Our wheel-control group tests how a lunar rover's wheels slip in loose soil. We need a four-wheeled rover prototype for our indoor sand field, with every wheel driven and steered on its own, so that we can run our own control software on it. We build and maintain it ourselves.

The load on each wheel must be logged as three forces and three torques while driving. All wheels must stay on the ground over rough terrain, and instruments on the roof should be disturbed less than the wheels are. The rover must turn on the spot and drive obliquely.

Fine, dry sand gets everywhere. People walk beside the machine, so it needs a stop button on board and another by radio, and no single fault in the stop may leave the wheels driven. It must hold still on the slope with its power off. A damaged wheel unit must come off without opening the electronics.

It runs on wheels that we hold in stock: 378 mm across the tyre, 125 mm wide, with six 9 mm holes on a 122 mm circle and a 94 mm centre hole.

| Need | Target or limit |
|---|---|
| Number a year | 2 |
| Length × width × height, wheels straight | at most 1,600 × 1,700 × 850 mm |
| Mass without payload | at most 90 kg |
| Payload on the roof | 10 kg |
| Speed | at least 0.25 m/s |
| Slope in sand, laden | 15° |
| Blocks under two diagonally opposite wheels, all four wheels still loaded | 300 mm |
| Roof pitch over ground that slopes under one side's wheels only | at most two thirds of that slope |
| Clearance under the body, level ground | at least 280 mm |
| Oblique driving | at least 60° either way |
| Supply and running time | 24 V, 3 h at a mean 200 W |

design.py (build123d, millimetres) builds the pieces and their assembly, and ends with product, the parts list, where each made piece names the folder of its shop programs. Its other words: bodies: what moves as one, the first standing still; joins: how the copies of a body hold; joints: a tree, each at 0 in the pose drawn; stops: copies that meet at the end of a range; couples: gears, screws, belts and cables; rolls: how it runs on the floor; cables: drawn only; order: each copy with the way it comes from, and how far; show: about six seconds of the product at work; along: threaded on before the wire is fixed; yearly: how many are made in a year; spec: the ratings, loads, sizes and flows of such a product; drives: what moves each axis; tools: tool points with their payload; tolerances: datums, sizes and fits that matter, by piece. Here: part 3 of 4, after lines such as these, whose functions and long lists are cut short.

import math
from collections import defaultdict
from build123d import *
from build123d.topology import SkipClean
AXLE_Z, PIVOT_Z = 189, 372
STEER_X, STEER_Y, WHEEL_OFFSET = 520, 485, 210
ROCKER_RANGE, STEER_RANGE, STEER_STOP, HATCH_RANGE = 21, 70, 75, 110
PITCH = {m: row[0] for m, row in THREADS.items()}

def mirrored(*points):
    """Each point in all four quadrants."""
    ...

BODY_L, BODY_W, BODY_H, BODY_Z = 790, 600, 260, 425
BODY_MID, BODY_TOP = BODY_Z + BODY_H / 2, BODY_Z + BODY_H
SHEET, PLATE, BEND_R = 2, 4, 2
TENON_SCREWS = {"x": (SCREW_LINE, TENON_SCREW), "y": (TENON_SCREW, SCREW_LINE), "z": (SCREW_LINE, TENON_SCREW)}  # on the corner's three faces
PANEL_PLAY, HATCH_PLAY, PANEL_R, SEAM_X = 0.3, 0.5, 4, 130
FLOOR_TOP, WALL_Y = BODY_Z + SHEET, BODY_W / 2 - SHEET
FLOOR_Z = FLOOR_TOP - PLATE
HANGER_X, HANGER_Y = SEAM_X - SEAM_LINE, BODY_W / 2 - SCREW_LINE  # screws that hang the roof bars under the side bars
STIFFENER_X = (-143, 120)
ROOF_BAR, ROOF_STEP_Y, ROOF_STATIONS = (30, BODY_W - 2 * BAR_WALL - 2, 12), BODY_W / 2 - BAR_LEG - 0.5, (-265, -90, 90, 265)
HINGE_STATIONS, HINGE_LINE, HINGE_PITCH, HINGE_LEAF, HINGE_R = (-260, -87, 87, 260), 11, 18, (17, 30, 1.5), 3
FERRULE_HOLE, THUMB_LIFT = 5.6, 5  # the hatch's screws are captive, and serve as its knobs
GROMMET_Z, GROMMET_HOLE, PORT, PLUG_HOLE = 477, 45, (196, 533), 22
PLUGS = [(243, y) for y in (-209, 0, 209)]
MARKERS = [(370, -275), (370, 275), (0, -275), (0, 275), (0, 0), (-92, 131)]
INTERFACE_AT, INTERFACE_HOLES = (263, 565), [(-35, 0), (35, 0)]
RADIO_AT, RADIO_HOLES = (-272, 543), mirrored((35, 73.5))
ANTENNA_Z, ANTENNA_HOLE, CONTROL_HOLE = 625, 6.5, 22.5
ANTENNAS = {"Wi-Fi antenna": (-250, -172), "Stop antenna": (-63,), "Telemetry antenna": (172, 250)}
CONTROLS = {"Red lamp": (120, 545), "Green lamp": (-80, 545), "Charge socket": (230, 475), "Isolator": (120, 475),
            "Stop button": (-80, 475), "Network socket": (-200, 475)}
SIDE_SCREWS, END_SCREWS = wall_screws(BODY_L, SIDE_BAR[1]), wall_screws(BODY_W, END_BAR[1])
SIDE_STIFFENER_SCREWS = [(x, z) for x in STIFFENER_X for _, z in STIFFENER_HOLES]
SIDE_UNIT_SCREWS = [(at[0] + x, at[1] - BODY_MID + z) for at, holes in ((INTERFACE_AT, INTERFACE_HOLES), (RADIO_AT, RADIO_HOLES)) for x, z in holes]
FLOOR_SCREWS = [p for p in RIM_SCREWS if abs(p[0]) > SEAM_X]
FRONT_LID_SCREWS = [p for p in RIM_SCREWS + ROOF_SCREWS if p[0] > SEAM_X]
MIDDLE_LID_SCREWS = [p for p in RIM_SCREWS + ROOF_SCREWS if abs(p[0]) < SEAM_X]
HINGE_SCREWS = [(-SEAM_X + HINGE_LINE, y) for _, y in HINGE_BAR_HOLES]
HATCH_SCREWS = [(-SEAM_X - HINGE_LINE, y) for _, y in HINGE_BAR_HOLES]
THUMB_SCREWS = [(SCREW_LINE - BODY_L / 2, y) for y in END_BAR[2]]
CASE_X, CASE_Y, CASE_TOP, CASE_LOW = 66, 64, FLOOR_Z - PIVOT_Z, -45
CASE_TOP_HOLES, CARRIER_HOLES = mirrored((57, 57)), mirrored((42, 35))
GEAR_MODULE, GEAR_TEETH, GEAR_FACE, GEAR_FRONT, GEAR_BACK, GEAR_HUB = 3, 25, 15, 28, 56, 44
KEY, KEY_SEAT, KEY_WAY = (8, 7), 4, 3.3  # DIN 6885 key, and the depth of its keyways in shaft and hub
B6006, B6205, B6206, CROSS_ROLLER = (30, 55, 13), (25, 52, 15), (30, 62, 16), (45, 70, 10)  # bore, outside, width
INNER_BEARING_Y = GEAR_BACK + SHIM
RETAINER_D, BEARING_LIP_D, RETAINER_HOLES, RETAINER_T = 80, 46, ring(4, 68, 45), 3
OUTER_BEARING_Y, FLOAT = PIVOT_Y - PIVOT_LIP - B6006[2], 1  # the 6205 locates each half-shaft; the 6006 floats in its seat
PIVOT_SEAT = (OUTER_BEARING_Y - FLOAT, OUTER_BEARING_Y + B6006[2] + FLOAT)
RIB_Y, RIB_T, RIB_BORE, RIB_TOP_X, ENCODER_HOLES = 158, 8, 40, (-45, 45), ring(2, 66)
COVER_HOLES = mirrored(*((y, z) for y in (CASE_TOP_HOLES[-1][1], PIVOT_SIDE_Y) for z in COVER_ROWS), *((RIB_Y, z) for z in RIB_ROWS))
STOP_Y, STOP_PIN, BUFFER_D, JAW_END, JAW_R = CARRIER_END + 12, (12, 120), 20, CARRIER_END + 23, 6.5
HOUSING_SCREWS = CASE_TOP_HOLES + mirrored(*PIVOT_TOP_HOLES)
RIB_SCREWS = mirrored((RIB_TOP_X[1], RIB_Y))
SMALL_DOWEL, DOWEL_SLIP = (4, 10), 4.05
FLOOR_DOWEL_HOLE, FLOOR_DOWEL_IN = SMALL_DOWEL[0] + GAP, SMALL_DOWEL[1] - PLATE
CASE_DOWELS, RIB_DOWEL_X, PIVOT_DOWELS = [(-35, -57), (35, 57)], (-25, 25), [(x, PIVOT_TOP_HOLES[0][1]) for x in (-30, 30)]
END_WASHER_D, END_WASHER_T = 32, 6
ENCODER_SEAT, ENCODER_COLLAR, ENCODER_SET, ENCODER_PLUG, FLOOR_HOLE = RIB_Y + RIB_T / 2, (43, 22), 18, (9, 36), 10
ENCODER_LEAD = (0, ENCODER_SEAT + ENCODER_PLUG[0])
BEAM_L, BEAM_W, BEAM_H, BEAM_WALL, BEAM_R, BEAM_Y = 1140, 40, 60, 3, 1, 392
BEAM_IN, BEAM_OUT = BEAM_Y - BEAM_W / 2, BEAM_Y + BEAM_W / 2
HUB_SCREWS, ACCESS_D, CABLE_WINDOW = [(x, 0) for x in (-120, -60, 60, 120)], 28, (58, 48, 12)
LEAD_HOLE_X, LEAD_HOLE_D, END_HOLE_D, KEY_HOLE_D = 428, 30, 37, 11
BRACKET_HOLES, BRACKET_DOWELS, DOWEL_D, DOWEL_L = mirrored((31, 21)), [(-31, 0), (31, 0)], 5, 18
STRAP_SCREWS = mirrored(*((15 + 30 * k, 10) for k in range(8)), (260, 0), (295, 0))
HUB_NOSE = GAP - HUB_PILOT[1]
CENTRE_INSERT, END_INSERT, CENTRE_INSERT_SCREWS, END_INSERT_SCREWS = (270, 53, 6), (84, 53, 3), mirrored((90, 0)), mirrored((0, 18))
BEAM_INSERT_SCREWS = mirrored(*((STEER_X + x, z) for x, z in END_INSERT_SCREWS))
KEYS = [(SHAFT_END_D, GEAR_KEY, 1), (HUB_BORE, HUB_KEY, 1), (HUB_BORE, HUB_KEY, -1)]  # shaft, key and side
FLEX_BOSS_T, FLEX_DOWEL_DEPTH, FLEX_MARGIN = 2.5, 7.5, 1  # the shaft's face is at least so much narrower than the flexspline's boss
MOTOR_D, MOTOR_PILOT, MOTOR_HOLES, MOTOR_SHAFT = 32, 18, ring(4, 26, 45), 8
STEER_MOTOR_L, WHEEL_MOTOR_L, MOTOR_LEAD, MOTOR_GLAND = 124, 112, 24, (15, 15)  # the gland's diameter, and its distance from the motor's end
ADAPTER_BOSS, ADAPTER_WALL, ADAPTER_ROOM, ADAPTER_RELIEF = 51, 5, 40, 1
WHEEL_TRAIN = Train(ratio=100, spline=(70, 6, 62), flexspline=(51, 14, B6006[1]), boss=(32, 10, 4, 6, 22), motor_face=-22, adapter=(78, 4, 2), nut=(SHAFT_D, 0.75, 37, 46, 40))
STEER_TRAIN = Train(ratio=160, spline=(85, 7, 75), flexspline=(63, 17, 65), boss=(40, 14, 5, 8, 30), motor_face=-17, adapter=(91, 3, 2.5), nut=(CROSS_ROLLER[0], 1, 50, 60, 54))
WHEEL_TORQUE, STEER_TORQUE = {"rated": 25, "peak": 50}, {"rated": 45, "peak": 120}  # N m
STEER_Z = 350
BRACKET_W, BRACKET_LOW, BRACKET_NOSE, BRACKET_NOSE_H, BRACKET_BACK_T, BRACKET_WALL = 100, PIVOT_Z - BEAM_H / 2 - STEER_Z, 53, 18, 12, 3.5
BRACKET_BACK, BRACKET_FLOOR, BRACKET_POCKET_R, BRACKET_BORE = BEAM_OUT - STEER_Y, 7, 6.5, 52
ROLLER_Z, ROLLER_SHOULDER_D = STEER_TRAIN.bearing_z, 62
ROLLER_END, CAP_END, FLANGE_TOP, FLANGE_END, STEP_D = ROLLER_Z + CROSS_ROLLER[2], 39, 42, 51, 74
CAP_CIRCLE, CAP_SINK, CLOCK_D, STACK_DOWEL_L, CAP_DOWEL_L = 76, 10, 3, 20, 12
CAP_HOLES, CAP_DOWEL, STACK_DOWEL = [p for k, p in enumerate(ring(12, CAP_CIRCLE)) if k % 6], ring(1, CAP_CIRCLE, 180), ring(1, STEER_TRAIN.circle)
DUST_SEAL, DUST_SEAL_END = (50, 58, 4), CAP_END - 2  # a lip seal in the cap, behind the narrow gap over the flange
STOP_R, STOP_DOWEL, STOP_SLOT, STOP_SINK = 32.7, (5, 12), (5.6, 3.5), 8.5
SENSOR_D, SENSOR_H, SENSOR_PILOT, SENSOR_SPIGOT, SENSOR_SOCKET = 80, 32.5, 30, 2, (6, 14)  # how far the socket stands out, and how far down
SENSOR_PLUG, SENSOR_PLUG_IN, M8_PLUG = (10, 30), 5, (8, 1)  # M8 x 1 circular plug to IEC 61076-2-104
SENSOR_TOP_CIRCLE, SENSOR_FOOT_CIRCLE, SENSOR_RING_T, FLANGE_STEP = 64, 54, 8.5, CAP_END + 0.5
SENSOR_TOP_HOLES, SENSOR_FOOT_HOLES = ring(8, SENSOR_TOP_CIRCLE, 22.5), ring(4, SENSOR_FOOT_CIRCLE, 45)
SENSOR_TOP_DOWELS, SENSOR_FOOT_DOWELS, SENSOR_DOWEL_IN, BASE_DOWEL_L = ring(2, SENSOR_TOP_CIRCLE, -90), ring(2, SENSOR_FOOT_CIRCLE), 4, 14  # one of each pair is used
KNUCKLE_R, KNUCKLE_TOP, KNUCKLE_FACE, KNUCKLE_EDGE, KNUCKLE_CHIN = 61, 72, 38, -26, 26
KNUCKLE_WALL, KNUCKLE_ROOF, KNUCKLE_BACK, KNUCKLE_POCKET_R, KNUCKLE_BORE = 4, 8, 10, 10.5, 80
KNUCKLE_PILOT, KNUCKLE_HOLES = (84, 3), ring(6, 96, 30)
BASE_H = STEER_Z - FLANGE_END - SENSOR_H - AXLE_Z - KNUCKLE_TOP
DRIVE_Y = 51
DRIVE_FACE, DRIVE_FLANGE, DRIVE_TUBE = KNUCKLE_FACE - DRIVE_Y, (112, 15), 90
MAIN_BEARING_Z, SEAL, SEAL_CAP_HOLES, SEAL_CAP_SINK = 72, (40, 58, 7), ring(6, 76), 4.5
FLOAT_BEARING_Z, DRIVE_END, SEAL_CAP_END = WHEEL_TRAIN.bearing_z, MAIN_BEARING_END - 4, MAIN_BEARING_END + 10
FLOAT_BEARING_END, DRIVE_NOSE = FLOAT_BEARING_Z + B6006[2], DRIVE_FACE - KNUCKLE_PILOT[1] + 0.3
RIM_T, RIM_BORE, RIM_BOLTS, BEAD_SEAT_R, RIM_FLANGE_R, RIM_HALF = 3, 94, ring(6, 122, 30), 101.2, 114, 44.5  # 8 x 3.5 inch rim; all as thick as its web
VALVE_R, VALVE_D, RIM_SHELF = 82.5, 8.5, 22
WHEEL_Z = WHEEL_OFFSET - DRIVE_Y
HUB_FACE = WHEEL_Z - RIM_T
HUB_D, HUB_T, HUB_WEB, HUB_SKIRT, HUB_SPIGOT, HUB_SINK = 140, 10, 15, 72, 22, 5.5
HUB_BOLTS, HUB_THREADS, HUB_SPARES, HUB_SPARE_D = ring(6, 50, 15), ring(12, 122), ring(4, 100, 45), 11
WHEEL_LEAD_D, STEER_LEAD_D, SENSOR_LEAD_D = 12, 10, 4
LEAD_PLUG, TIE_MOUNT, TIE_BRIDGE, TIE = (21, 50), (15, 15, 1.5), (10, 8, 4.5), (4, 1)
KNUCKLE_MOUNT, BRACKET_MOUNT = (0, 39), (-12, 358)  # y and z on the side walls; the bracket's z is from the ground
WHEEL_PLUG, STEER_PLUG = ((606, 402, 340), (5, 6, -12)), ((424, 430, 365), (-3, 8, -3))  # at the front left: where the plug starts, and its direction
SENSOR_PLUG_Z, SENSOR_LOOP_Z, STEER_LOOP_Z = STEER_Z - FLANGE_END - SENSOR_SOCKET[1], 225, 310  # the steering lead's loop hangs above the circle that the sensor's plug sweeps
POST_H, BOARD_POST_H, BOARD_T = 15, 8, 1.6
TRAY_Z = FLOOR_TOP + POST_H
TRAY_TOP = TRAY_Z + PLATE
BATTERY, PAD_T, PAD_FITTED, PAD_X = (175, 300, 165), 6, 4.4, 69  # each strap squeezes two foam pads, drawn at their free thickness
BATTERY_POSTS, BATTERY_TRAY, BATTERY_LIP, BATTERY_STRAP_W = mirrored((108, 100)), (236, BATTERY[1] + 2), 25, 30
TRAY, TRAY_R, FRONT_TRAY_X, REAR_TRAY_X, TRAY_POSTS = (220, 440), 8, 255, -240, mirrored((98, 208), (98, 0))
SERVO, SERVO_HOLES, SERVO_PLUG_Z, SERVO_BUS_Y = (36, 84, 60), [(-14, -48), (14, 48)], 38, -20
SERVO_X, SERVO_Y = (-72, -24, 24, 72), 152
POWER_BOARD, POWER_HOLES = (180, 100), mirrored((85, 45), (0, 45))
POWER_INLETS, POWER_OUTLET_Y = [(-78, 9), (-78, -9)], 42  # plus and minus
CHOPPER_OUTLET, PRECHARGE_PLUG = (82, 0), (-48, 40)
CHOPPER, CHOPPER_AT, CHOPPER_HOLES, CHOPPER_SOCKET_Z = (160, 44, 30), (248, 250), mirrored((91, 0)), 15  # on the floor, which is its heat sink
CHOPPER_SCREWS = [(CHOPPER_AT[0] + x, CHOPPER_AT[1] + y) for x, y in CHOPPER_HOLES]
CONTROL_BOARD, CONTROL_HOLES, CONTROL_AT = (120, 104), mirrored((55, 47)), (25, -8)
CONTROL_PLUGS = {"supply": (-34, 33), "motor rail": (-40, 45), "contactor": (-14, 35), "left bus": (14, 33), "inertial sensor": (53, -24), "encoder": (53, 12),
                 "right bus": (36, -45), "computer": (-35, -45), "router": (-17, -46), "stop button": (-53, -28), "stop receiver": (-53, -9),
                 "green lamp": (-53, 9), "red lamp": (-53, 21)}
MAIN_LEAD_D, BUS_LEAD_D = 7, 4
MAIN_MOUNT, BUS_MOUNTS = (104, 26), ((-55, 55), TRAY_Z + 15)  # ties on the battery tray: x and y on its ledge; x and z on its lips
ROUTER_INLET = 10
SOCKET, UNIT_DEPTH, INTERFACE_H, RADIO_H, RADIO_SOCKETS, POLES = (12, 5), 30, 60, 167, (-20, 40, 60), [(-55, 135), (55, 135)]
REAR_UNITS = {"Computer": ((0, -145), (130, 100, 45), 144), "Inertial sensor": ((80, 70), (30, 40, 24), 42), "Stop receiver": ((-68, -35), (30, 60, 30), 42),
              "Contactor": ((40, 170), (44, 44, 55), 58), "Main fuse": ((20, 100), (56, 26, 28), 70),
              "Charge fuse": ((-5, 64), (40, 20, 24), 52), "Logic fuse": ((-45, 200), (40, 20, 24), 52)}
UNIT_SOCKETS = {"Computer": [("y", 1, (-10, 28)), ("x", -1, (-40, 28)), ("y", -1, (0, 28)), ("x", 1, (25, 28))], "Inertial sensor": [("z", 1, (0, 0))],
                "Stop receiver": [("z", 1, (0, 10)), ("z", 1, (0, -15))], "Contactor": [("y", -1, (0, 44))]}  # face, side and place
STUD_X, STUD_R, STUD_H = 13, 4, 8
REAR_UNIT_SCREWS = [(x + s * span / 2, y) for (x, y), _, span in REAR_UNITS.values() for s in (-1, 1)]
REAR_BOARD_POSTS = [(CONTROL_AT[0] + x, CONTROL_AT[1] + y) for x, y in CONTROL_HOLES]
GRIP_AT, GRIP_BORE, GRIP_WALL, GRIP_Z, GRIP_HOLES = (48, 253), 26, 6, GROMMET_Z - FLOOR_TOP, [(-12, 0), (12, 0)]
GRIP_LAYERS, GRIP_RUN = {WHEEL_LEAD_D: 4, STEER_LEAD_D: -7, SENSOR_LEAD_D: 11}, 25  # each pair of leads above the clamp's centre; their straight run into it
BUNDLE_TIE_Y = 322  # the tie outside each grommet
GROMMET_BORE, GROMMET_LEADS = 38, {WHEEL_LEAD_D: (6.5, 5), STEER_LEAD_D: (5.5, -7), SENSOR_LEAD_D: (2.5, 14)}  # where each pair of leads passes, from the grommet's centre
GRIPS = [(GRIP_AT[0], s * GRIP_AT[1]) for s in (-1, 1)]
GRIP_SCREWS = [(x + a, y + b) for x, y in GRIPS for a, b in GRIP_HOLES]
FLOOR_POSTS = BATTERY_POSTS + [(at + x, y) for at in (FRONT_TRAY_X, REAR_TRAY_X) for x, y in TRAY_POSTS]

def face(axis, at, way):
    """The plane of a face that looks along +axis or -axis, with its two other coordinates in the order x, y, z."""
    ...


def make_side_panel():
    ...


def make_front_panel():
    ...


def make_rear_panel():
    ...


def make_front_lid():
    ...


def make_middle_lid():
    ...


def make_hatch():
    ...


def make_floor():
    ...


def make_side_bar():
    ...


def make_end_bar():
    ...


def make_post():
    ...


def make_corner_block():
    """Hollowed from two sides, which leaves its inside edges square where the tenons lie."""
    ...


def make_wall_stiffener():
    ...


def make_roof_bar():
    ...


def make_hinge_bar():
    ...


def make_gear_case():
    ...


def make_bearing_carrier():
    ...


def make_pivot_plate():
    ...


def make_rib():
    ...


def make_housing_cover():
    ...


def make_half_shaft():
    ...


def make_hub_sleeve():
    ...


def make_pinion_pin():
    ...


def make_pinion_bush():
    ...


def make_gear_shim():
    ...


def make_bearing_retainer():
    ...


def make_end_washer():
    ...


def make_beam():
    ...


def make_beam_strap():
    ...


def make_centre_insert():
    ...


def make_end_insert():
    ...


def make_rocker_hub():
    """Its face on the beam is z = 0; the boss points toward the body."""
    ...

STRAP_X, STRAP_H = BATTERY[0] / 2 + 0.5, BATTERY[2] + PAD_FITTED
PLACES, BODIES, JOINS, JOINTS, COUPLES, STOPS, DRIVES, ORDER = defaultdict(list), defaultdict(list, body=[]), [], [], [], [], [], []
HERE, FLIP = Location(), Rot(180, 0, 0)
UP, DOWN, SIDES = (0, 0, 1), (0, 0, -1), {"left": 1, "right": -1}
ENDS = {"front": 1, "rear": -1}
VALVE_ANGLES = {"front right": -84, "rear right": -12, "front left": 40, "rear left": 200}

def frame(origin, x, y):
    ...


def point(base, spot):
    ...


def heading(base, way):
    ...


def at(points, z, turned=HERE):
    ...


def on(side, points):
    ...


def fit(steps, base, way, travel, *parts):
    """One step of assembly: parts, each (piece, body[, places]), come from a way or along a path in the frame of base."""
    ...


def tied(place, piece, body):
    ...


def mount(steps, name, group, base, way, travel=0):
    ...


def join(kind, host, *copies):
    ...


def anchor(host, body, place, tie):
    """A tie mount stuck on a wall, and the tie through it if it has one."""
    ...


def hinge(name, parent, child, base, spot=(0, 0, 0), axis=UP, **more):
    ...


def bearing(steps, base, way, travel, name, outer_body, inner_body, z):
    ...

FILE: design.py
def differential():
    centre = Pos(0, 0, PIVOT_Z)
    case, = fit(ORDER, centre, None, 0, ("Gear case", "body"))
    join("press", case, *fit(ORDER, centre, UP, 15, ("Dowel 4x10", "body", at(CASE_DOWELS, CASE_TOP - FLOOR_DOWEL_IN))))
    gears = {}
    for end, s in ENDS.items():
        base, body, group = frame((0, 0, PIVOT_Z), (0, s, 0), UP), f"{end} pinion", []
        gears[end], = fit(group, base, None, 0, ("Mitre gear", body))
        join("glue", gears[end], *fit(group, base, UP, 40, ("Pinion bush", body)))  # retaining compound
        mount(ORDER, body, group, HERE, UP, 110)
        hinge(body, "body", body, base, (0, 0, (GEAR_FRONT + GEAR_BACK) / 2))
    fit(ORDER, centre * Rot(0, 90, 0), UP, 140, ("Pinion pin", "body"))
    for side, s in SIDES.items():
        base, rocker, group = frame((0, 0, PIVOT_Z), (-s, 0, 0), UP), f"{side} rocker", []
        carrier, = fit(group, base, None, 0, ("Bearing carrier", "body"))
        bearing(group, base, DOWN, 30, "Bearing 6205", "body", rocker, INNER_BEARING_Y)
        fit(group, base, DOWN, 20, ("Bearing retainer", "body", [Pos(0, 0, INNER_BEARING_Y - RETAINER_T)]))
        fit(group, base, DOWN, 20, ("Cap screw M4x12, thread lock", "body", at(RETAINER_HOLES, INNER_BEARING_Y - RETAINER_T, FLIP)))
        shaft, = fit(group, base, UP, 70, ("Half-shaft", rocker))
        fit(group, base, DOWN, 40, ("Gear shim", rocker, [Pos(0, 0, GEAR_BACK)]))
        keys = [Rot(0, 0, 90 - 90 * way) * Pos(0, d / 2 - KEY_SEAT, z) for d, (z, _), way in KEYS]
        fit(group, base, [(0, 4.2, 0), (0, 0, -40)], 0, ("Key 8x7x25", rocker, keys[:1]))
        gears[side], = fit(group, base, DOWN, 45, ("Mitre gear", rocker))
        fit(group, base, DOWN, 20, ("End washer", rocker, [Pos(0, 0, GEAR_FRONT - END_WASHER_T)]))
        fit(group, base, DOWN, 30, ("Cap screw M8x20, thread lock", rocker, [Pos(0, 0, GEAR_FRONT - END_WASHER_T) * FLIP]))
        mount(ORDER, f"{side} half-shaft", group, base, UP, 70)
        fit(ORDER, base, UP, 40, ("Cap screw M6x45, thread lock", "body", at(CARRIER_HOLES, JAW_END)))
        pin, = fit(ORDER, base, (1, 0, 0), 110, ("Rocker stop pin", rocker, [Pos(-STOP_PIN[1] / 2, 0, STOP_Y) * Rot(0, 90, 0)]))
        join("glue", shaft, pin)  # retaining compound; the two sleeves butt against the shaft and keep it centred
        for way in (-1, 1):
            sleeve, = fit(ORDER, base, (way, 0, 0), 50, ("Buffer sleeve", rocker, [Pos(0, 0, STOP_Y) * Rot(0, way * 90, 0)]))
            join("glue", pin, sleeve)
            STOPS.append({"joint": rocker, "at": way * ROCKER_RANGE, "between": [sleeve, carrier]})
        dowel_seat, group = face("y", CASE_TOP - FLOOR_DOWEL_IN, 1), []
        rib, = fit(group, base, None, 0, ("Rib", "body", [Pos(0, 0, RIB_Y - RIB_T / 2)]))
        join("press", rib, *fit(group, base, (0, 1, 0), 15, ("Dowel 4x10", "body", on(dowel_seat, [(x, RIB_Y) for x in RIB_DOWEL_X]))))
        mount(ORDER, f"{side} rib", group, base, UP, 230)
        if side == "left":
            on_rib = [Pos(0, 0, ENCODER_SEAT)]
            fit(ORDER, base, UP, 220, ("Rocker encoder case", "body", on_rib), ("Rocker encoder rotor", rocker, on_rib))
            fit(ORDER, base, (0, -1, 0), 20, ("Set screw M3x4", rocker, [face("y", -ENCODER_COLLAR[0] / 2, -1)(0, ENCODER_SEAT + ENCODER_SET)]))
            fit(ORDER, base, UP, 30, ("Cap screw M3x10, thread lock", "body", at(ENCODER_HOLES, ENCODER_SEAT + 4)))
        group = []
        plate, = fit(group, base, None, 0, ("Pivot plate", "body"))
        join("press", plate, *fit(group, base, (0, 1, 0), 15, ("Dowel 4x10", "body", on(dowel_seat, PIVOT_DOWELS))))
        _, inner = bearing(group, base, DOWN, 35, "Bearing 6006", "body", rocker, OUTER_BEARING_Y)
        join("press", shaft, inner)  # up to its shoulder; the shaft is ground to the plus side
        fit(group, base, DOWN, 25, ("Bearing retainer", "body", [Pos(0, 0, PIVOT_SEAT[0] - RETAINER_T)]))
        fit(group, base, DOWN, 30, ("Cap screw M4x12, thread lock", "body", at(RETAINER_HOLES, PIVOT_SEAT[0] - RETAINER_T, FLIP)))
        mount(ORDER, f"{side} pivot", group, base, UP, 115)
        fit(ORDER, base, UP, 85, ("Hub sleeve", rocker, [Pos(0, 0, OUTER_BEARING_Y + B6006[2])]))
        for key, way in zip(keys[1:], (1, -1)):
            fit(ORDER, base, (0, way, 0), 20, ("Key 8x7x50", rocker, [key]))
        hub, = fit(ORDER, base, UP, 60, ("Rocker hub", rocker, [Pos(0, 0, BEAM_IN) * Rot(0, 180, 0)]))
        join("press", shaft, hub)  # H7/r6, pushed on warm; the end screw clamps hub, sleeve and bearing
        fit(ORDER, base, UP, 20, ("End washer", rocker, [Pos(0, 0, BEAM_IN - HUB_NOSE)]))
        fit(ORDER, base, UP, 30, ("Cap screw M8x20, thread lock", rocker, [Pos(0, 0, BEAM_IN - HUB_NOSE + END_WASHER_T)]))
        hinge(rocker, "body", rocker, HERE, (0, s * (OUTER_BEARING_Y + B6006[2] / 2), PIVOT_Z), (0, 1, 0),
              range=[-ROCKER_RANGE, ROCKER_RANGE], holds_by="load")
    COUPLES.extend([{"follows": "front pinion", "drive": "left rocker", "ratio": -1, "between": [gears["front"], gears["left"]]},
                    {"follows": "rear pinion", "drive": "left rocker", "ratio": -1, "between": [gears["rear"], gears["left"]]},
                    {"follows": "right rocker", "drive": "front pinion", "ratio": 1, "between": [gears["right"], gears["front"]]}])
    group = []
    floor, = fit(group, HERE, None, 0, ("Floor", "body", [Pos(0, 0, FLOOR_Z)]))
    join("snap", floor, *fit(group, HERE, UP, 15, ("Floor grommet", "body", [Pos(*ENCODER_LEAD, FLOOR_TOP)])))
    mount(ORDER, "floor", group, HERE, UP, 60)
    fit(ORDER, HERE, UP, 25, ("Cap screw M6x16, thread lock", "body", at(HOUSING_SCREWS, FLOOR_TOP)), ("Cap screw M4x12, thread lock", "body", at(RIB_SCREWS, FLOOR_TOP)))
    fit(ORDER, centre, DOWN, 110, ("Housing cover", "body"))
    for s in (-1, 1):
        fit(ORDER, centre, (s, 0, 0), 20, ("Button screw M4x10, thread lock", "body", on(face("x", s * (CASE_X + SHEET), s), COVER_HOLES)))


def corners(sz):
    """The four corner blocks at the floor (-1) or the lids (+1); each has its z along the post."""
    places = []
    for sx, sy in mirrored((1, 1)):
        axes = [(-sx, 0, 0), (0, -sy, 0)]
        places.append(frame((sx * BODY_L / 2, sy * BODY_W / 2, BODY_MID + sz * BODY_H / 2), *(axes if sx * sy == -sz else axes[::-1])))
    return places


def tenon_screws(steps, sz, axes):
    """The screws on those faces of a level's corner blocks, one side at a time. The face x holds the post."""
    sides = defaultdict(list)
    for place in (corner * face(axis, SHEET, -1)(*TENON_SCREWS[axis]) for corner in corners(sz) for axis in axes):
        sides[tuple(round(v) for v in heading(place, UP))].append(place)
    for way, places in sides.items():
        fit(steps, HERE, way, 20, ("Countersunk screw M3x10, thread lock", "body", places))


def frame_level(sz):
    """Four corner blocks and four bars, screwed together on the bench; the upper level takes the roof bars too."""
    z, inward, group = BODY_MID + sz * BODY_H / 2, (0, 0, -sz), []
    fit(group, HERE, None, 0, ("Corner block", "body", corners(sz)))
    fit(group, HERE, inward, 60, ("Side bar", "body", [frame((0, s * BODY_W / 2, z), (0, -s, 0), inward) for s in (-1, 1)]),
        ("End bar", "body", [frame((s * BODY_L / 2, 0, z), (-s, 0, 0), inward) for s in (-1, 1)]))
    tenon_screws(group, sz, "yz")
    if sz > 0:
        low = BODY_TOP - SHEET - ROOF_BAR[2]
        fit(group, HERE, DOWN, 30, ("Roof bar", "body", [Pos(SEAM_X, 0, low)]), ("Hinge bar", "body", [Pos(HINGE_LINE - SEAM_X, 0, low)]))
        fit(group, HERE, UP, 20, ("Countersunk screw M3x10, thread lock", "body", at(mirrored((HANGER_X, HANGER_Y)), BODY_TOP - SHEET)))
    mount(ORDER, "upper frame" if sz > 0 else "lower frame", group, HERE, UP, 60)


def electrics():
    fit(ORDER, HERE, UP, 30, ("Standoff M4x15", "body", at(FLOOR_POSTS, FLOOR_TOP)), ("Cable clamp", "body", at(GRIPS, FLOOR_TOP)),
        ("Brake chopper", "body", at([CHOPPER_AT], FLOOR_TOP)))
    fit(ORDER, HERE, DOWN, 20, ("Button screw M4x10, thread lock", "body", at(FLOOR_POSTS, FLOOR_Z, FLIP)))
    fit(ORDER, HERE, UP, 90, ("Button screw M4x8, thread lock", "body", at(GRIP_SCREWS + CHOPPER_SCREWS, FLOOR_TOP + PLATE)))
    front, rear, top = Pos(FRONT_TRAY_X, 0, TRAY_Z), Pos(REAR_TRAY_X, 0, TRAY_Z), PLATE
    tray, *_ = fit(ORDER, HERE, UP, 80, ("Battery tray", "body", [Pos(0, 0, TRAY_Z)]), ("Front tray", "body", [front]), ("Rear tray", "body", [rear]))
    lips = [Plane((x, s * (BATTERY_TRAY[1] / 2 + SHEET), BUS_MOUNTS[1]), (1, 0, 0), (0, s, 0)) for x in BUS_MOUNTS[0] for s in (-1, 1)]
    for wall, tie in [(Plane((*MAIN_MOUNT, TRAY_Z + SHEET), (0, 1, 0), UP), "Main lead tie")] + [(lip, "Bus lead tie") for lip in lips]:
        anchor(tray, "body", wall.location, tie)
    fit(ORDER, HERE, UP, 200, ("Battery", "body", [Pos(0, 0, TRAY_Z + SHEET)]))
    for y in sorted({y for _, y in BATTERY_POSTS}):
        base, group = Pos(0, y, TRAY_Z + SHEET), []
        strap, = fit(group, base, None, 0, ("Battery strap", "body"))
        join("glue", strap, *fit(group, base, DOWN, 20, ("Battery pad", "body", at(mirrored((PAD_X, 0)), STRAP_H - (PAD_FITTED + PAD_T) / 2))))
        mount(ORDER, f"battery strap {y}", group, HERE, UP, 190)
    fit(ORDER, HERE, UP, 20, ("Button screw M4x10, thread lock", "body", at(FLOOR_POSTS, TRAY_TOP)))
    servos = [Pos(x, s * SERVO_Y, top) * Rot(0, 0, 90 - 90 * s) for x in SERVO_X for s in (-1, 1)]
    fit(ORDER, front, UP, 80, ("Servo drive", "body", servos), ("Standoff M3x8", "body", at(POWER_HOLES, top)))
    fit(ORDER, front, UP, 80, ("Power board", "body", [Pos(0, 0, top + BOARD_POST_H)]))
    fit(ORDER, front, UP, 70, ("Button screw M3x8, thread lock", "body", [servo * place for servo in servos for place in at(SERVO_HOLES, 3)]),
        ("Button screw M3x6, thread lock", "body", at(POWER_HOLES, top + BOARD_POST_H + BOARD_T)))
    fit(ORDER, rear, UP, 80, *((name, "body", [Pos(*spot, top)]) for name, (spot, _, _) in REAR_UNITS.items()), ("Standoff M3x8", "body", at(REAR_BOARD_POSTS, top)))
    fit(ORDER, rear, UP, 80, ("Control board", "body", [Pos(*CONTROL_AT, top + BOARD_POST_H)]))
    fit(ORDER, rear, UP, 70, ("Button screw M3x8, thread lock", "body", at(REAR_UNIT_SCREWS, top + 3)), ("Button screw M3x6, thread lock", "body", at(REAR_BOARD_POSTS, top + BOARD_POST_H + BOARD_T)))

def walls():
    middle = Pos(0, 0, BODY_MID)
    for side, s in SIDES.items():
        outside, out, inward, group, y = face("y", s * BODY_W / 2, s), (0, s, 0), (0, -s, 0), [], s * WALL_Y
        inside = lambda x, z: frame((x, y, z), (s, 0, 0), UP)
        panel, = fit(group, middle, None, 0, ("Side panel", "body", [frame((0, s * (BODY_W - SHEET) / 2 + SHEET / 2, 0), (1, 0, 0), UP)]))
        fit(group, HERE, inward, 40, ("Wall stiffener", "body", [inside(x, BODY_MID) for x in STIFFENER_X]),
            ("Force sensor interface", "body", [inside(*INTERFACE_AT)]), ("Telemetry radio" if s > 0 else "Wi-Fi router", "body", [inside(*RADIO_AT)]))
        fit(group, middle, out, 20, ("Button screw M3x6, thread lock", "body", on(outside, SIDE_STIFFENER_SCREWS)), ("Button screw M4x8, thread lock", "body", on(outside, SIDE_UNIT_SCREWS)))
        join("snap", panel, *fit(group, HERE, out, 15, ("Cable grommet", "body", [outside(0, GROMMET_Z)])))
        mount(ORDER, f"{side} wall", group, HERE, out, 45)
        fit(ORDER, middle, out, 20, ("Button screw M3x6, thread lock", "body", on(outside, SIDE_SCREWS)))
    for end, s in ENDS.items():
        outside, out, group = face("x", s * BODY_L / 2, s), (s, 0, 0), []
        panel, = fit(group, middle, None, 0, (f"{end.title()} panel", "body", [frame((s * (BODY_L - SHEET) / 2 - SHEET / 2, 0, 0), (0, 1, 0), UP)]))
        if s > 0:
            join("snap", panel, *fit(group, HERE, out, 15, ("Port plug", "body", [outside(*PORT)])))
        else:
            seat = lambda y, z: frame((-BODY_L / 2, y, z), (0, -1, 0), UP)
            whips = {name: [seat(y, ANTENNA_Z) for y in row] for name, row in ANTENNAS.items()}
            fit(group, HERE, out, 60, *((name, "body", places) for name, places in whips.items()), *((name, "body", [seat(*spot)]) for name, spot in CONTROLS.items()))
            behind = Pos(0, 0, -SHEET) * FLIP
            fit(group, HERE, (1, 0, 0), 60, ("Antenna nut", "body", [place * behind for places in whips.values() for place in places]),
                ("Panel nut M22", "body", [seat(*spot) * behind for spot in CONTROLS.values()]))
        mount(ORDER, f"{end} wall", group, HERE, out, 60)
        fit(ORDER, middle, out, 20, ("Button screw M3x6, thread lock", "body", on(outside, END_SCREWS)))


def lids():
    under, leaf, group, undone = BODY_TOP - SHEET, BODY_TOP + HINGE_LEAF[2], [], {}
    front, middle = fit(ORDER, HERE, UP, 20, ("Front lid", "body", [Pos(0, 0, under)]), ("Middle lid", "body", [Pos(0, 0, under)]))
    fit(ORDER, HERE, UP, 20, ("Button screw M3x6, thread lock", "body", at(FRONT_LID_SCREWS + MIDDLE_LID_SCREWS, BODY_TOP)))
    hatch, = fit(group, HERE, None, 0, ("Hatch", "hatch", [Pos(0, 0, under)]))
    for k, spot in enumerate(THUMB_SCREWS, 1):
        name = f"thumb screw {k}"
        ferrule, screw = fit(group, Pos(*spot, BODY_TOP), UP, 20, ("Thumb screw ferrule", "hatch"), ("Thumb screw", name))
        join("press", hatch, ferrule)
        undone[name] = 360 * THUMB_LIFT / PITCH[3]
        JOINTS.append({"name": name, "type": "screw", "on": "hatch", "moves": name, "at": [*spot, under - 2], "axis": list(UP), "pitch": PITCH[3], "range": [0, undone[name]]})
        STOPS.append({"joint": name, "at": undone[name], "between": [screw, ferrule]})
    for y in HINGE_STATIONS:
        pin = [Pos(-SEAM_X, y, BODY_TOP + HINGE_R)]
        leaves = fit(group, HERE, UP, 20, ("Hinge fixed leaf", "body", pin), ("Hinge moving leaf", "hatch", pin))
    fit(group, HERE, UP, 20, ("Button screw M3x6, thread lock", "hatch", at(HATCH_SCREWS, leaf)))
    fit(group, HERE, DOWN, 20, ("Nut M3", "hatch", at(HATCH_SCREWS, under, FLIP)))
    mount(ORDER, "hatch with its hinges", group, HERE, UP, 30)
    fit(ORDER, HERE, UP, 20, ("Button screw M3x8, thread lock", "body", at(HINGE_SCREWS, leaf)))
    join("snap", front, *fit(ORDER, HERE, UP, 20, ("Lid plug", "body", at(PLUGS, BODY_TOP))))
    for spot in MARKERS:
        foot, _ = fit(ORDER, Pos(*spot, BODY_TOP), UP, 20, ("Marker foot", "body"), ("Marker ball", "body"))
        join("glue", front if spot[0] > SEAM_X else middle, foot)
    hinge("hatch", "body", "hatch", Pos(-SEAM_X, HINGE_STATIONS[-1], BODY_TOP + HINGE_R), axis=(0, 1, 0), range=[0, HATCH_RANGE], after=undone, holds_by="hand")
    STOPS.append({"joint": "hatch", "at": HATCH_RANGE, "between": leaves[::-1]})


def side_frame(s, x, y, z):
    """Y points outboard on either side."""
    return Pos(x, s * y, z) * Rot(0, 0, 90 - 90 * s)


def beam(side):
    s, rocker, group = SIDES[side], f"{side} rocker", []
    base, inside = side_frame(s, 0, BEAM_Y, PIVOT_Z), BEAM_W / 2 - BEAM_WALL
    box, = fit(group, base, None, 0, ("Beam", rocker))
    fit(group, base, (1, 0, 0), (BEAM_L + CENTRE_INSERT[0]) / 2 + 10, ("Centre insert", rocker, [frame((0, CENTRE_INSERT[2] - inside, 0), (1, 0, 0), UP)]))
    fit(group, base, (0, -1, 0), 20, ("Countersunk screw M3x8, thread lock", rocker, on(face("y", -BEAM_W / 2, -1), CENTRE_INSERT_SCREWS)))
    for way in (-1, 1):
        fit(group, base, (way, 0, 0), 110, ("End insert", rocker, [frame((way * STEER_X, inside, 0), (1, 0, 0), UP)]))
    fit(group, base, (0, 1, 0), 20, ("Countersunk screw M3x6, thread lock", rocker, on(face("y", BEAM_W / 2, 1), BEAM_INSERT_SCREWS)))
    fit(group, base, UP, 20, ("Beam strap", rocker, [Pos(0, 0, BEAM_H / 2)]))
    fit(group, base, UP, 20, ("Button screw M3x5, thread lock", rocker, at(STRAP_SCREWS, BEAM_H / 2 + SHEET)))
    fit(group, base, UP, 20, ("Eye bolt", rocker, at(mirrored((STEER_X, 0)), BEAM_H / 2)))
    for way in (-1, 1):
        fit(group, base, [(0, 0, -9), (way * 70, 0, 0)], 0, ("Nut M6", rocker, [Pos(way * STEER_X, 0, BEAM_H / 2 - BEAM_WALL) * FLIP]))
    join("snap", box, *fit(group, base, (0, 1, 0), 15, ("Window grommet", rocker, [frame((0, BEAM_W / 2, 0), (1, 0, 0), DOWN)]),
                           ("Lead grommet", rocker, on(face("y", BEAM_W / 2, 1), mirrored((LEAD_HOLE_X, 0))))))
    mount(ORDER, f"{side} beam", group, base, (0, 1, 0), 30)
    fit(ORDER, base, (0, 1, 0), 70, ("Cap screw M8x20, thread lock", rocker, on(face("y", CENTRE_INSERT[2] - inside, 1), HUB_SCREWS)))
    return box


def strain_wave_drive(steps, base, spun, train, pieces, fixed, moving, shaft, lead):
    """What every axis has behind its output shaft: ring nut, strain wave set, and the gearmotor on its adapter."""
    ring_nut, cup, spline, adapter, motor, cam = pieces
    rotor, group = f"{moving} rotor", []
    fit(steps, spun, DOWN, 45, (ring_nut, moving))
    join("press", shaft, *fit(steps, spun, DOWN, 40, ("Dowel 4x10", moving, at(train.flex_dowels, train.shaft_face + FLEX_DOWEL_DEPTH - SMALL_DOWEL[1] - 0.5))))
    driven, = fit(steps, spun, DOWN, 45, (cup, moving))
    fit(steps, spun, DOWN, 55, (f"Cap screw M{train.flex_screw}x10, thread lock", moving, at(train.flex_screws, train.boss_z, FLIP)))
    fit(steps, base, DOWN, 35, (spline, fixed))
    fit(group, base, None, 0, (adapter, fixed))
    parts = fit(group, base, DOWN, 30, (motor, fixed, [Rot(0, 0, lead)]), (f"{motor} shaft", rotor))
    fit(group, base, UP, 35, ("Cap screw M3x10, thread lock", fixed, at(MOTOR_HOLES, train.motor_face + ADAPTER_WALL)))
    generator, = fit(group, base, UP, 25, (cam, rotor))
    fit(group, base, UP, 25, ("Cap screw M3x10, thread lock", rotor))
    mount(steps, f"{moving} motor", group, base, DOWN, 35)
    hinge(rotor, fixed, rotor, base, (0, 0, train.motor_face - 8))
    COUPLES.append({"follows": rotor, "drive": moving, "ratio": -train.ratio, "between": [generator, driven], "unit": True})
    return parts


def steering_unit(name, rocker, corner, outward, rearward):
    """Built from the output flange upward; the force sensor goes on last, from below;
    outward and rearward are +1 where the beam's end, and the rover's rear, lie toward the corner's +x."""
    base, body, steps, group = corner * Pos(0, 0, STEER_Z) * FLIP, f"{name} steering", [], []
    flange, = fit(steps, base, None, 0, ("Output flange", body))
    join("press", flange, *fit(steps, base, DOWN, 40, ("Steering stop pin", body, [Pos(0, STOP_R, FLANGE_STEP + STOP_SINK - STOP_DOWEL[1])])),
         *fit(steps, base, UP, 15, ("Dowel 4x10", body, at(SENSOR_TOP_DOWELS[:1], FLANGE_END + SENSOR_DOWEL_IN - SMALL_DOWEL[1]))))
    cap, = fit(group, base, None, 0, ("Bearing cap", rocker))
    join("press", cap, *fit(group, base, DOWN, 20, ("Dust seal", rocker, [Pos(0, 0, DUST_SEAL_END - DUST_SEAL[2])]), ("Dowel 3x12", rocker, at(CAP_DOWEL, CAP_END - CAP_DOWEL_L))))
    mount(steps, f"{name} cap", group, base, DOWN, 35)
    bearing(steps, base, DOWN, 30, "Crossed roller bearing", rocker, body, ROLLER_Z)
    group = []
    housing, = fit(group, base, None, 0, ("Steering housing", rocker))
    join("press", housing, *fit(group, base, DOWN, 20, ("Dowel 3x20", rocker, at(STACK_DOWEL, -BRACKET_FLOOR))))
    mount(steps, f"{name} housing", group, base, DOWN, 30)
    fit(steps, base, DOWN, 45, ("Cap screw M3x20, thread lock", rocker, at(CAP_HOLES, STEER_TRAIN.spline_t + CAP_SINK, FLIP)))
    motor = strain_wave_drive(steps, base, base, STEER_TRAIN, ("Steering nut", "Steering flexspline", "Steering circular spline", "Steering adapter", "Steering gearmotor",
                                                               "Steering wave generator"), rocker, body, flange, 90 + 90 * outward)
    group = []
    bracket, = fit(group, corner * Pos(0, 0, STEER_Z), None, 0, ("Steering bracket", rocker))
    back = face("y", BRACKET_BACK + BRACKET_BACK_T - DOWEL_L, 1)
    join("press", bracket, *fit(group, corner * Pos(0, 0, PIVOT_Z), (0, -1, 0), 20, ("Dowel 5x18", rocker, on(back, BRACKET_DOWELS))))
    mount(steps, f"{name} bracket", group, corner, UP, 175)
    fit(steps, base, DOWN, 70, ("Cap screw M3x20, thread lock", rocker, at(STEER_TRAIN.holes, -BRACKET_FLOOR, FLIP)))
    fit(steps, base, UP, 20, ("Force sensor", body, [Rot(0, 0, 90 - 90 * rearward)]))
    fit(steps, base, UP, 45, ("Cap screw M5x18, thread lock", body, at(SENSOR_TOP_HOLES, FLANGE_END + SENSOR_RING_T)))
    hinge(body, rocker, body, base, (0, 0, ROLLER_Z + CROSS_ROLLER[2] / 2), range=[-STEER_RANGE, STEER_RANGE])
    DRIVES.append({"joint": body, "by": motor, **STEER_TORQUE, "speed": 30, "brake": True})
    return steps, bracket


def wheel_drive(name, base, spun, outward):
    knuckle, wheel, steps = f"{name} steering", f"{name} wheel", []
    fit(steps, base, None, 0, ("Drive housing", knuckle))
    bearing(steps, base, UP, 80, "Bearing 6006", knuckle, wheel, FLOAT_BEARING_Z)
    fit(steps, base, UP, 70, ("Bearing spacer", wheel, [Pos(0, 0, FLOAT_BEARING_END)]))
    bearing(steps, base, UP, 25, "Bearing 6206", knuckle, wheel, MAIN_BEARING_Z)
    cap, = fit(steps, base, UP, 20, ("Seal cap", knuckle))
    seal, *_ = fit(steps, base, UP, 30, ("Lip seal", knuckle, [Pos(0, 0, SEAL_CAP_END - SEAL[2])]), ("Cap screw M4x16, thread lock", knuckle, at(SEAL_CAP_HOLES, SEAL_CAP_END - SEAL_CAP_SINK)))
    join("press", cap, seal)
    axle, = fit(steps, spun, UP, 100, ("Axle", wheel))
    motor = strain_wave_drive(steps, base, spun, WHEEL_TRAIN, ("Bearing nut", "Flexspline", "Circular spline", "Motor adapter", "Wheel gearmotor", "Wave generator"),
                              knuckle, wheel, axle, 90 - 90 * outward)
    fit(steps, base, DOWN, 45, ("Cap screw M3x16, thread lock", knuckle, at(WHEEL_TRAIN.holes, -WHEEL_TRAIN.adapter_t, FLIP)))
    fit(steps, spun, UP, 75, ("Wheel hub", wheel))
    fit(steps, spun, UP, 35, ("Cap screw M5x20, thread lock", wheel, at(HUB_BOLTS, HUB_FACE - HUB_SINK)))
    hinge(wheel, knuckle, wheel, base, (0, 0, MAIN_BEARING_Z + B6206[2] / 2))
    DRIVES.append({"joint": wheel, "by": motor, **WHEEL_TORQUE, "speed": 90, "brake": True})
    return steps


def corner_module(end, side):
    name, s, rocker = f"{end} {side}", SIDES[side], f"{side} rocker"
    corner, outward, knuckle, wheel = side_frame(s, ENDS[end] * STEER_X, STEER_Y, 0), ENDS[end] * s, f"{name} steering", f"{name} wheel"
    crossing = corner * Pos(0, 0, AXLE_Z)
    drive = crossing * Pos(0, DRIVE_Y, 0) * Rot(-90, 0, 0)
    spun = drive * Rot(0, 0, VALVE_ANGLES[name])
    (steps, bracket), group = steering_unit(name, rocker, corner, outward, -s), []
    spacer, = fit(group, crossing, None, 0, ("Sensor base", knuckle, [Pos(0, 0, KNUCKLE_TOP)]))
    join("press", spacer, *fit(group, crossing, UP, 20, ("Dowel 4x14", knuckle, at(SENSOR_FOOT_DOWELS[:1], KNUCKLE_TOP + BASE_H + SENSOR_DOWEL_IN - BASE_DOWEL_L))))
    mount(steps, f"{name} sensor base", group, crossing, DOWN, 20)
    shell, = fit(steps, crossing, DOWN, 20, ("Knuckle", knuckle))
    fit(steps, crossing, [(0, 0, -28), (0, -70, 0)], 0, ("Cap screw M6x20, thread lock", knuckle, at(SENSOR_FOOT_HOLES, KNUCKLE_TOP - KNUCKLE_ROOF, FLIP)))
    mount(steps, f"{name} drive", wheel_drive(name, drive, spun, outward), drive, UP, 150)
    fit(steps, drive, DOWN, 80, ("Cap screw M5x18, thread lock", knuckle, at(KNUCKLE_HOLES, DRIVE_FACE - KNUCKLE_BACK, FLIP)))
    mount(ORDER, f"{name} corner", steps, corner, (0, 1, 0), 30)
    level, wall = corner * Pos(0, 0, PIVOT_Z), BRACKET_BACK - BEAM_WALL
    fit(ORDER, level, (0, -1, 0), 65, ("Cap screw M6x18, thread lock", rocker, on(face("y", wall - END_INSERT[2], -1), BRACKET_HOLES)))
    guard = Pos(outward * (BEAM_L / 2 - STEER_X), BEAM_Y - STEER_Y - 3, -BEAM_H / 2) * Rot(0, 0, 90 - 90 * outward)
    join("glue", BEAMS[side], *fit(ORDER, level, (outward, 0, 0), 15, ("Edge guard", rocker, [guard])))
    for way in (-1, 1):
        anchor(shell, knuckle, corner * Plane((way * KNUCKLE_R, KNUCKLE_MOUNT[0], AXLE_Z + KNUCKLE_MOUNT[1]), (0, 1, 0), (way, 0, 0)).location, "Wheel lead tie" * (way == outward))
    anchor(bracket, rocker, corner * Plane((-outward * BRACKET_W / 2, *BRACKET_MOUNT), UP, (-outward, 0, 0)).location, "Steering lead tie")
    for plug in (WHEEL_PLUG, STEER_PLUG):
        start, way = (Vector(ENDS[end] * x, s * y, z) for x, y, z in plug)
        fit(ORDER, Plane(start, z_dir=way).location, UP, 20, ("Lead connector", rocker))
    fit(ORDER, corner * face("x", -s * (SENSOR_D / 2 + SENSOR_SOCKET[0]), -s)(0, SENSOR_PLUG_Z), UP, 10, ("Sensor plug", knuckle))
    plane = spun * Pos(0, 0, WHEEL_Z)
    _, tyre, _ = fit(ORDER, plane, UP, 90, ("Rim", wheel), ("Tyre", wheel), ("Valve", wheel, [Pos(VALVE_R, 0, RIM_SHELF)]))
    fit(ORDER, plane, UP, 70, ("Washer M8", wheel, at(RIM_BOLTS, RIM_T)))
    fit(ORDER, plane, UP, 90, ("Wheel bolt", wheel, at(RIM_BOLTS, RIM_T + 1.6)))
    return [wheel, tyre]


differential()
frame_level(-1)
fit(ORDER, HERE, DOWN, 20, ("Button screw M3x8, thread lock", "body", at(FLOOR_SCREWS, FLOOR_Z, FLIP)))
electrics()
fit(ORDER, HERE, UP, 40, ("Post", "body", [frame((x * BODY_L / 2, y * BODY_W / 2, BODY_MID), (-x, 0, 0), (0, -y, 0)) for x, y in mirrored((1, 1))]))
tenon_screws(ORDER, -1, "x")
frame_level(1)
tenon_screws(ORDER, 1, "x")
walls()
BEAMS = {each: beam(each) for each in SIDES}
WHEELS = [corner_module(end, each) for each in SIDES for end in ENDS]
lids()


# ================================================================== cables
CABLES = []


def cable(d, *corners, finish="black rubber"):
    """A cable through (body, x, y, z) corners, each rounded as widely as its neighbours allow; inside the body, to little over three diameters."""
    points = [Vector(c[1:]) for c in corners]
    legs = [b - a for a, b in zip(points, points[1:])]
    turns = [0, *(math.tan(math.radians(a.get_angle(b)) / 2) for a, b in zip(legs, legs[1:])), 0]
    room = [leg.length / max(a + b, 1e-6) for leg, a, b in zip(legs, turns, turns[1:])]
    through = [[corners[0][0], points[0], legs[0]]]
    for k in range(1, len(points) - 1):
        radius = min(room[k - 1], room[k], 3 * d + 3 if abs(points[k].Y) < BODY_W / 2 else 7 * d + 20)
        for leg, way in ((legs[k - 1], -1), (legs[k], 1)):
            through.append([corners[k][0], points[k] + leg.normalized() * way * radius * turns[k], leg])
    through.append([corners[-1][0], points[-1], legs[-1]])
    through = [p for p, after in zip(through, through[1:]) if (p[1] - after[1]).length > 2] + through[-1:]
    CABLES.append({"d": d, "finish": finish, "through": [[body, [round(v, 1) for v in spot], [round(v, 3) for v in way.normalized()]] for body, spot, way in through]})


def corner_cables(end, side):
    """Wheel motor, steering motor and force sensor leads: out of the grommet, over the beam and along its inside. Each parts at the corner."""
    sx, sy, rocker, knuckle = ENDS[end], SIDES[side], f"{side} rocker", f"{end} {side} steering"
    inside = lambda x, y, z: ("body", x, sy * y, z)
    along = lambda x, y, z, body=rocker: (body, sx * x, sy * y, z)
    past = lambda plug, run: along(*(Vector(plug[0]) + Vector(plug[1]).normalized() * run))
    lane = lambda d: GRIP_AT[1] + sx * d / 2

    def arch(x, out, d, inward, y, z):
        gripped = [inside(GRIP_AT[0] + run, lane(d), GROMMET_Z + GRIP_LAYERS[d]) for run in (GRIP_RUN, 0)]
        return [*gripped, *(inside(sx * x, at, GROMMET_Z + out) for at in (lane(d), BUNDLE_TIE_Y, 368 + out / 3)), along(x, 432 + out, 442 + out / 2),
                along(x, 434 + out, z + 18), along(inward, y, z)]

    plug_y, plug_z = SERVO_Y + SERVO[1] / 2 + SOCKET[1], TRAY_TOP + SERVO_PLUG_Z
    wheel_x, steer_x = (FRONT_TRAY_X + SERVO_X[k] for k in ((3, 2) if sx > 0 else (1, 0)))
    wall_x, tie_z = STEER_X + KNUCKLE_R + TIE_BRIDGE[2] + WHEEL_LEAD_D / 2, AXLE_Z + KNUCKLE_MOUNT[1]
    gland_y = STEER_Y + DRIVE_Y + WHEEL_TRAIN.motor_face - WHEEL_MOTOR_L + MOTOR_GLAND[1]
    cable(WHEEL_LEAD_D, inside(wheel_x, plug_y, plug_z), inside(wheel_x, lane(WHEEL_LEAD_D), plug_z + 3), *arch(*GROMMET_LEADS[WHEEL_LEAD_D], WHEEL_LEAD_D, 23, 390, 358),
          past(WHEEL_PLUG, -26), past(WHEEL_PLUG, 0))
    cable(WHEEL_LEAD_D, past(WHEEL_PLUG, LEAD_PLUG[1]), past(WHEEL_PLUG, LEAD_PLUG[1] + 70), along(676, 548, tie_z, knuckle), along(wall_x, 548, tie_z, knuckle),
          along(wall_x, 460, tie_z, knuckle), along(600, gland_y, AXLE_Z, knuckle), along(STEER_X + MOTOR_LEAD, gland_y, AXLE_Z, knuckle))
    wall_x, tie_y = STEER_X - BRACKET_W / 2 - TIE_BRIDGE[2] - STEER_LEAD_D / 2, STEER_Y + BRACKET_MOUNT[0]
    gland_z = STEER_Z - STEER_TRAIN.motor_face + STEER_MOTOR_L - MOTOR_GLAND[1]
    cable(STEER_LEAD_D, inside(steer_x, plug_y, plug_z), inside(steer_x, lane(STEER_LEAD_D), GROMMET_Z + GRIP_LAYERS[STEER_LEAD_D]), *arch(*GROMMET_LEADS[STEER_LEAD_D], STEER_LEAD_D, 26, 396, 372),
          along(160, 396, 372), past(STEER_PLUG, -45), past(STEER_PLUG, 0))
    cable(STEER_LEAD_D, past(STEER_PLUG, LEAD_PLUG[1]), past(STEER_PLUG, LEAD_PLUG[1] + 48), along(437, 516, STEER_LOOP_Z - 6), along(wall_x, tie_y, STEER_LOOP_Z),
          along(wall_x, tie_y, 400), along(wall_x, STEER_Y, gland_z), along(STEER_X - MOTOR_LEAD, STEER_Y, gland_z))
    # Every sensor's socket faces the rear; its lead hangs in a slack loop, below the steering lead's
    box_x, box_y, tail = INTERFACE_AT[0] + 20 * sx, WALL_Y - UNIT_DEPTH / 2, SENSOR_D / 2 + SENSOR_SOCKET[0] + SENSOR_PLUG[1] - SENSOR_PLUG_IN
    behind = lambda run, y=STEER_Y, z=SENSOR_PLUG_Z: along(STEER_X - sx * (tail + run), y, z, knuckle)
    way_out = [along(433, 400, 364), along(443, 436, 368), along(438, 436, SENSOR_LOOP_Z)] if sx > 0 else [along(588, 399, 381), along(588, 452, 352), along(596, 448, SENSOR_LOOP_Z + 20)]
    cable(SENSOR_LEAD_D, inside(box_x, box_y, INTERFACE_AT[1] - INTERFACE_H / 2 - SOCKET[1]), inside(box_x, box_y, 500 - 3 * sx), inside(150, 268 + 2.5 * sx, 496 - 2 * sx),
          *arch(*GROMMET_LEADS[SENSOR_LEAD_D], SENSOR_LEAD_D, 12, 402, 352), along(380, 403, 386 if sx < 0 else 364), *way_out, behind(28, 478, way_out[-1][3]), behind(24), behind(0))


def bundle_ties(side):
    """Foam closes the grommet round the leads. Two ties gather each arch: one behind the grommet, one on the way down."""
    s = SIDES[side]
    join("press", f"Cable grommet-{1 if s > 0 else 2}", *fit(ORDER, frame((0, s * BODY_W / 2, GROMMET_Z), (-s, 0, 0), UP), UP, 15, ("Lead seal", "body")))
    tied(Plane((0, s * BUNDLE_TIE_Y, GROMMET_Z), (0, s, 0), UP).location, "Bundle tie", "body")
    tied(Plane((0, s * 433, 412), DOWN, (0, s, 0)).location, "Bundle tie", f"{side} rocker")


def harness():
    """Everything inside the body."""
    def wire(d, *corners, finish="grey rubber"):
        cable(d, *(("body", *c) for c in corners), finish=finish)

    def lead(end, length):
        """A socket's mouth, and the first corner straight out from it."""
        return [end[0], tuple(Vector(end[0]) + Vector(end[1]) * length)]

    def unit(name, k=0):
        (x, y), size, _ = REAR_UNITS[name]
        axis, way, spot = UNIT_SOCKETS[name][k]
        mouth = Pos(REAR_TRAY_X + x, y, TRAY_TOP) * face(axis, size[2] if axis == "z" else way * size["xy".index(axis)] / 2, way)(*spot)
        return point(mouth, (0, 0, SOCKET[1])), heading(mouth, UP)

    def stud(name, s, way):
        (x, y), size, _ = REAR_UNITS[name]
        return (REAR_TRAY_X + x + s * STUD_X + way[0] * STUD_R, y, TRAY_TOP + size[2] + STUD_H * (1 + way[2]) / 2), way

    def plug(name, height, dx=0):
        x, y = CONTROL_PLUGS[name]
        return [(REAR_TRAY_X + CONTROL_AT[0] + x + dx, CONTROL_AT[1] + y, z) for z in (board + 7, height)]

    def panel(name, depth, length, dy=0):
        y, z = CONTROLS[name]
        return lead(((depth - BODY_L / 2, y + dy, z), ahead), length)[::-1]

    def wall(s, at, up, length):
        return lead(((at[0], s * (WALL_Y - UNIT_DEPTH - SOCKET[1]), at[1] + up), (0, -s, 0)), length)

    whip = lambda y: lead(((9 - BODY_L / 2, y, ANTENNA_Z), ahead), 30)[::-1]
    board, poles, ahead, back = TRAY_TOP + BOARD_POST_H + BOARD_T, TRAY_Z + SHEET + BATTERY[2] + STUD_H, (1, 0, 0), (-1, 0, 0)
    (plus, minus), red, black = POLES, "red rubber", "black rubber"
    inlets = [lead(((FRONT_TRAY_X + x, y, board + 9), back), 60)[::-1] for x, y in POWER_INLETS]
    wire(MAIN_LEAD_D, *lead(((plus[0] - 2 * STUD_R, plus[1], poles - 4), back), 75), *lead(stud("Main fuse", 1, ahead), 55)[::-1], finish=red)
    wire(MAIN_LEAD_D, *lead(stud("Main fuse", -1, back), 45), *panel("Isolator", 40, 35, -5), finish=red)
    wire(MAIN_LEAD_D, *panel("Isolator", 40, 30, 5)[::-1], *lead(stud("Contactor", -1, back), 55)[::-1], finish=red)
    wire(MAIN_LEAD_D, *lead(stud("Contactor", 1, ahead), 305), *inlets[0], finish=red)
    ledge_x, ledge_z, (_, minus_y, lug_z) = MAIN_MOUNT[0], TRAY_Z + SHEET + TIE_BRIDGE[2] + MAIN_LEAD_D / 2, inlets[1][1]
    wire(MAIN_LEAD_D, (minus[0] + 2 * STUD_R, minus[1], poles - 4), (ledge_x, minus[1], poles - 4), (ledge_x, 62, 560), (ledge_x, 62, ledge_z), (ledge_x, minus_y, ledge_z),
         (145, minus_y, lug_z), inlets[1][1], finish=black)
    wire(5, *lead(stud("Main fuse", -1, UP), 22), *lead(stud("Charge fuse", 1, UP), 26)[::-1], finish=red)
    wire(4, *lead(stud("Charge fuse", -1, back), 45), (-310, 130, 520), *panel("Charge socket", 25, 40, -4), finish=red)
    wire(4, *panel("Charge socket", 25, 40, 4)[::-1], (-260, 200, 645), *lead(((minus[0], minus[1] + 3, poles), UP), 28)[::-1], finish=black)
    wire(5, *lead(stud("Contactor", -1, UP), 22), *lead(stud("Logic fuse", 1, UP), 53)[::-1], finish=red)
    wire(3, *lead(stud("Logic fuse", -1, UP), 56), (-280, 25, 534), *plug("supply", 534, -2)[::-1], finish=red)
    wire(3, *lead(((minus[0], minus[1] - 3, poles), UP), 16), *plug("supply", 633, 2)[::-1], finish=black)
    wire(4, *plug("computer", TRAY_TOP + 34), *lead(unit("Computer"), 10)[::-1])
    wire(4, *plug("router", RADIO_AT[1] + ROUTER_INLET), *wall(-1, RADIO_AT, ROUTER_INLET, 30)[::-1], finish=red)
    wire(5, *plug("stop button", 505), (-312, -80, 505), *panel("Stop button", 40, 20))
    wire(5, *plug("stop receiver", 500), *lead(unit("Stop receiver"), 19)[::-1])
    for name in ("Green lamp", "Red lamp"):
        wire(3, *plug(name.lower(), CONTROLS[name][1]), *panel(name, 38, 35))
    wire(4, *plug("contactor", 520), (-200, 122, 520), *lead(unit("Contactor"), 21)[::-1])
    precharge = (FRONT_TRAY_X + PRECHARGE_PLUG[0], PRECHARGE_PLUG[1])
    wire(3, *plug("motor rail", 570), (-150, 180, 570), (130, 180, 570), (*precharge, 570), (*precharge, board + 10), finish=red)
    outlet, chopper = (FRONT_TRAY_X + CHOPPER_OUTLET[0], CHOPPER_OUTLET[1]), (CHOPPER_AT[0] + CHOPPER[0] / 2 + SOCKET[1], CHOPPER_AT[1], FLOOR_TOP + CHOPPER_SOCKET_Z)
    wire(5, (*outlet, board + 12), (*outlet, 500), (372, 60, 500), (372, CHOPPER_AT[1], 500), *lead((chopper, ahead), 38)[::-1], finish=red)
    wire(4, *plug("inertial sensor", 495), *lead(unit("Inertial sensor"), 20)[::-1])
    wire(4, *plug("encoder", 485), (-130, 20, 485), (-130, ENCODER_LEAD[1], 485), (*ENCODER_LEAD, 485), (*ENCODER_LEAD, PIVOT_Z + ENCODER_PLUG[1]))
    wire(5, *lead(unit("Computer", 1), 18), *panel("Network socket", 30, 18), finish="blue rubber")
    wire(5, *lead(unit("Computer", 2), 28), *wall(-1, RADIO_AT, RADIO_SOCKETS[0], 28)[::-1], finish="blue rubber")
    wire(4, *lead(unit("Computer", 3), 25), (-145, -120, 580), (-160, 215, 580), *wall(1, RADIO_AT, RADIO_SOCKETS[0], 30)[::-1])
    wire(3, *lead(unit("Stop receiver", 1), 144), *whip(*ANTENNAS["Stop antenna"]), finish=black)
    for side, s in SIDES.items():
        for up, y in zip(RADIO_SOCKETS[1:], sorted(ANTENNAS["Telemetry antenna" if s > 0 else "Wi-Fi antenna"], key=abs)):
            wire(3, *wall(s, RADIO_AT, up, 18), *whip(y), finish=black)
        bus = [lead(((FRONT_TRAY_X + x + dx, s * (SERVO_Y + SERVO_BUS_Y), TRAY_TOP + SERVO[2] + SOCKET[1]), UP), 16) for x in SERVO_X for dx in (-8, 8)]
        lip = s * (BATTERY_TRAY[1] / 2 + SHEET + TIE_BRIDGE[2] + BUS_LEAD_D / 2)
        wire(BUS_LEAD_D, *plug(f"{side} bus", 560), (-105, s * 100, 560), (-105, lip, 560), (-105, lip, BUS_MOUNTS[1]), (95, lip, BUS_MOUNTS[1]), (95, lip, 560), (*bus[0][0][:2], 560), bus[0][0], finish="violet rubber")
        for a, b in zip(bus[1::2], bus[2::2]):
            wire(BUS_LEAD_D, *a, *b[::-1], finish="violet rubber")
        wire(BUS_LEAD_D, bus[-1][0], (*bus[-1][0][:2], INTERFACE_AT[1]), *wall(s, INTERFACE_AT, 0, 30)[::-1], finish="violet rubber")
        for x in SERVO_X:
            wire(5, *lead(((FRONT_TRAY_X + x, s * POWER_OUTLET_Y, board + 12), UP), SERVO_PLUG_Z - BOARD_POST_H - BOARD_T - 12),
                 (FRONT_TRAY_X + x, s * (SERVO_Y - SERVO[1] / 2 - SOCKET[1]), TRAY_TOP + SERVO_PLUG_Z), finish=red)


for each in SIDES:
    for which in ENDS:
        corner_cables(which, each)
    bundle_ties(each)
harness()


def copies(piece, shape):
    return [place * shape for place in PLACES[piece]]


if __name__ == "__main__":
    assembly = Compound(children=[
        *copies("Side panel", make_side_panel()),  # Side panel
        *copies("Front panel", make_front_panel()),  # Front panel
        *copies("Rear panel", make_rear_panel()),  # Rear panel
        *copies("Front lid", make_front_lid()),  # Front lid
        *copies("Middle lid", make_middle_lid()),  # Middle lid
        *copies("Hatch", make_hatch()),  # Hatch
        *copies("Floor", make_floor()),  # Floor
        *copies("Housing cover", make_housing_cover()),  # Housing cover
        *copies("Side bar", make_side_bar()),  # Side bar
        *copies("End bar", make_end_bar()),  # End bar
        *copies("Post", make_post()),  # Post
        *copies("Corner block", make_corner_block()),  # Corner block
        *copies("Wall stiffener", make_wall_stiffener()),  # Wall stiffener
        *copies("Roof bar", make_roof_bar()),  # Roof bar
        *copies("Hinge bar", make_hinge_bar()),  # Hinge bar
        *copies("Gear case", make_gear_case()),  # Gear case
        *copies("Bearing carrier", make_bearing_carrier()),  # Bearing carrier
        *copies("Pivot plate", make_pivot_plate()),  # Pivot plate
        *copies("Rib", make_rib()),  # Rib
        *copies("Half-shaft", make_half_shaft()),  # Half-shaft
        *copies("Hub sleeve", make_hub_sleeve()),  # Hub sleeve
        *copies("Pinion pin", make_pinion_pin()),  # Pinion pin
        *copies("Pinion bush", make_pinion_bush()),  # Pinion bush
        *copies("Gear shim", make_gear_shim()),  # Gear shim
        *copies("Bearing retainer", make_bearing_retainer()),  # Bearing retainer
        *copies("End washer", make_end_washer()),  # End washer
        *copies("Centre insert", make_centre_insert()),  # Centre insert
        *copies("End insert", make_end_insert()),  # End insert

        *copies("Beam", make_beam()),  # Beam
        *copies("Beam strap", make_beam_strap()),  # Beam strap
        *copies("Rocker hub", make_rocker_hub()),  # Rocker hub
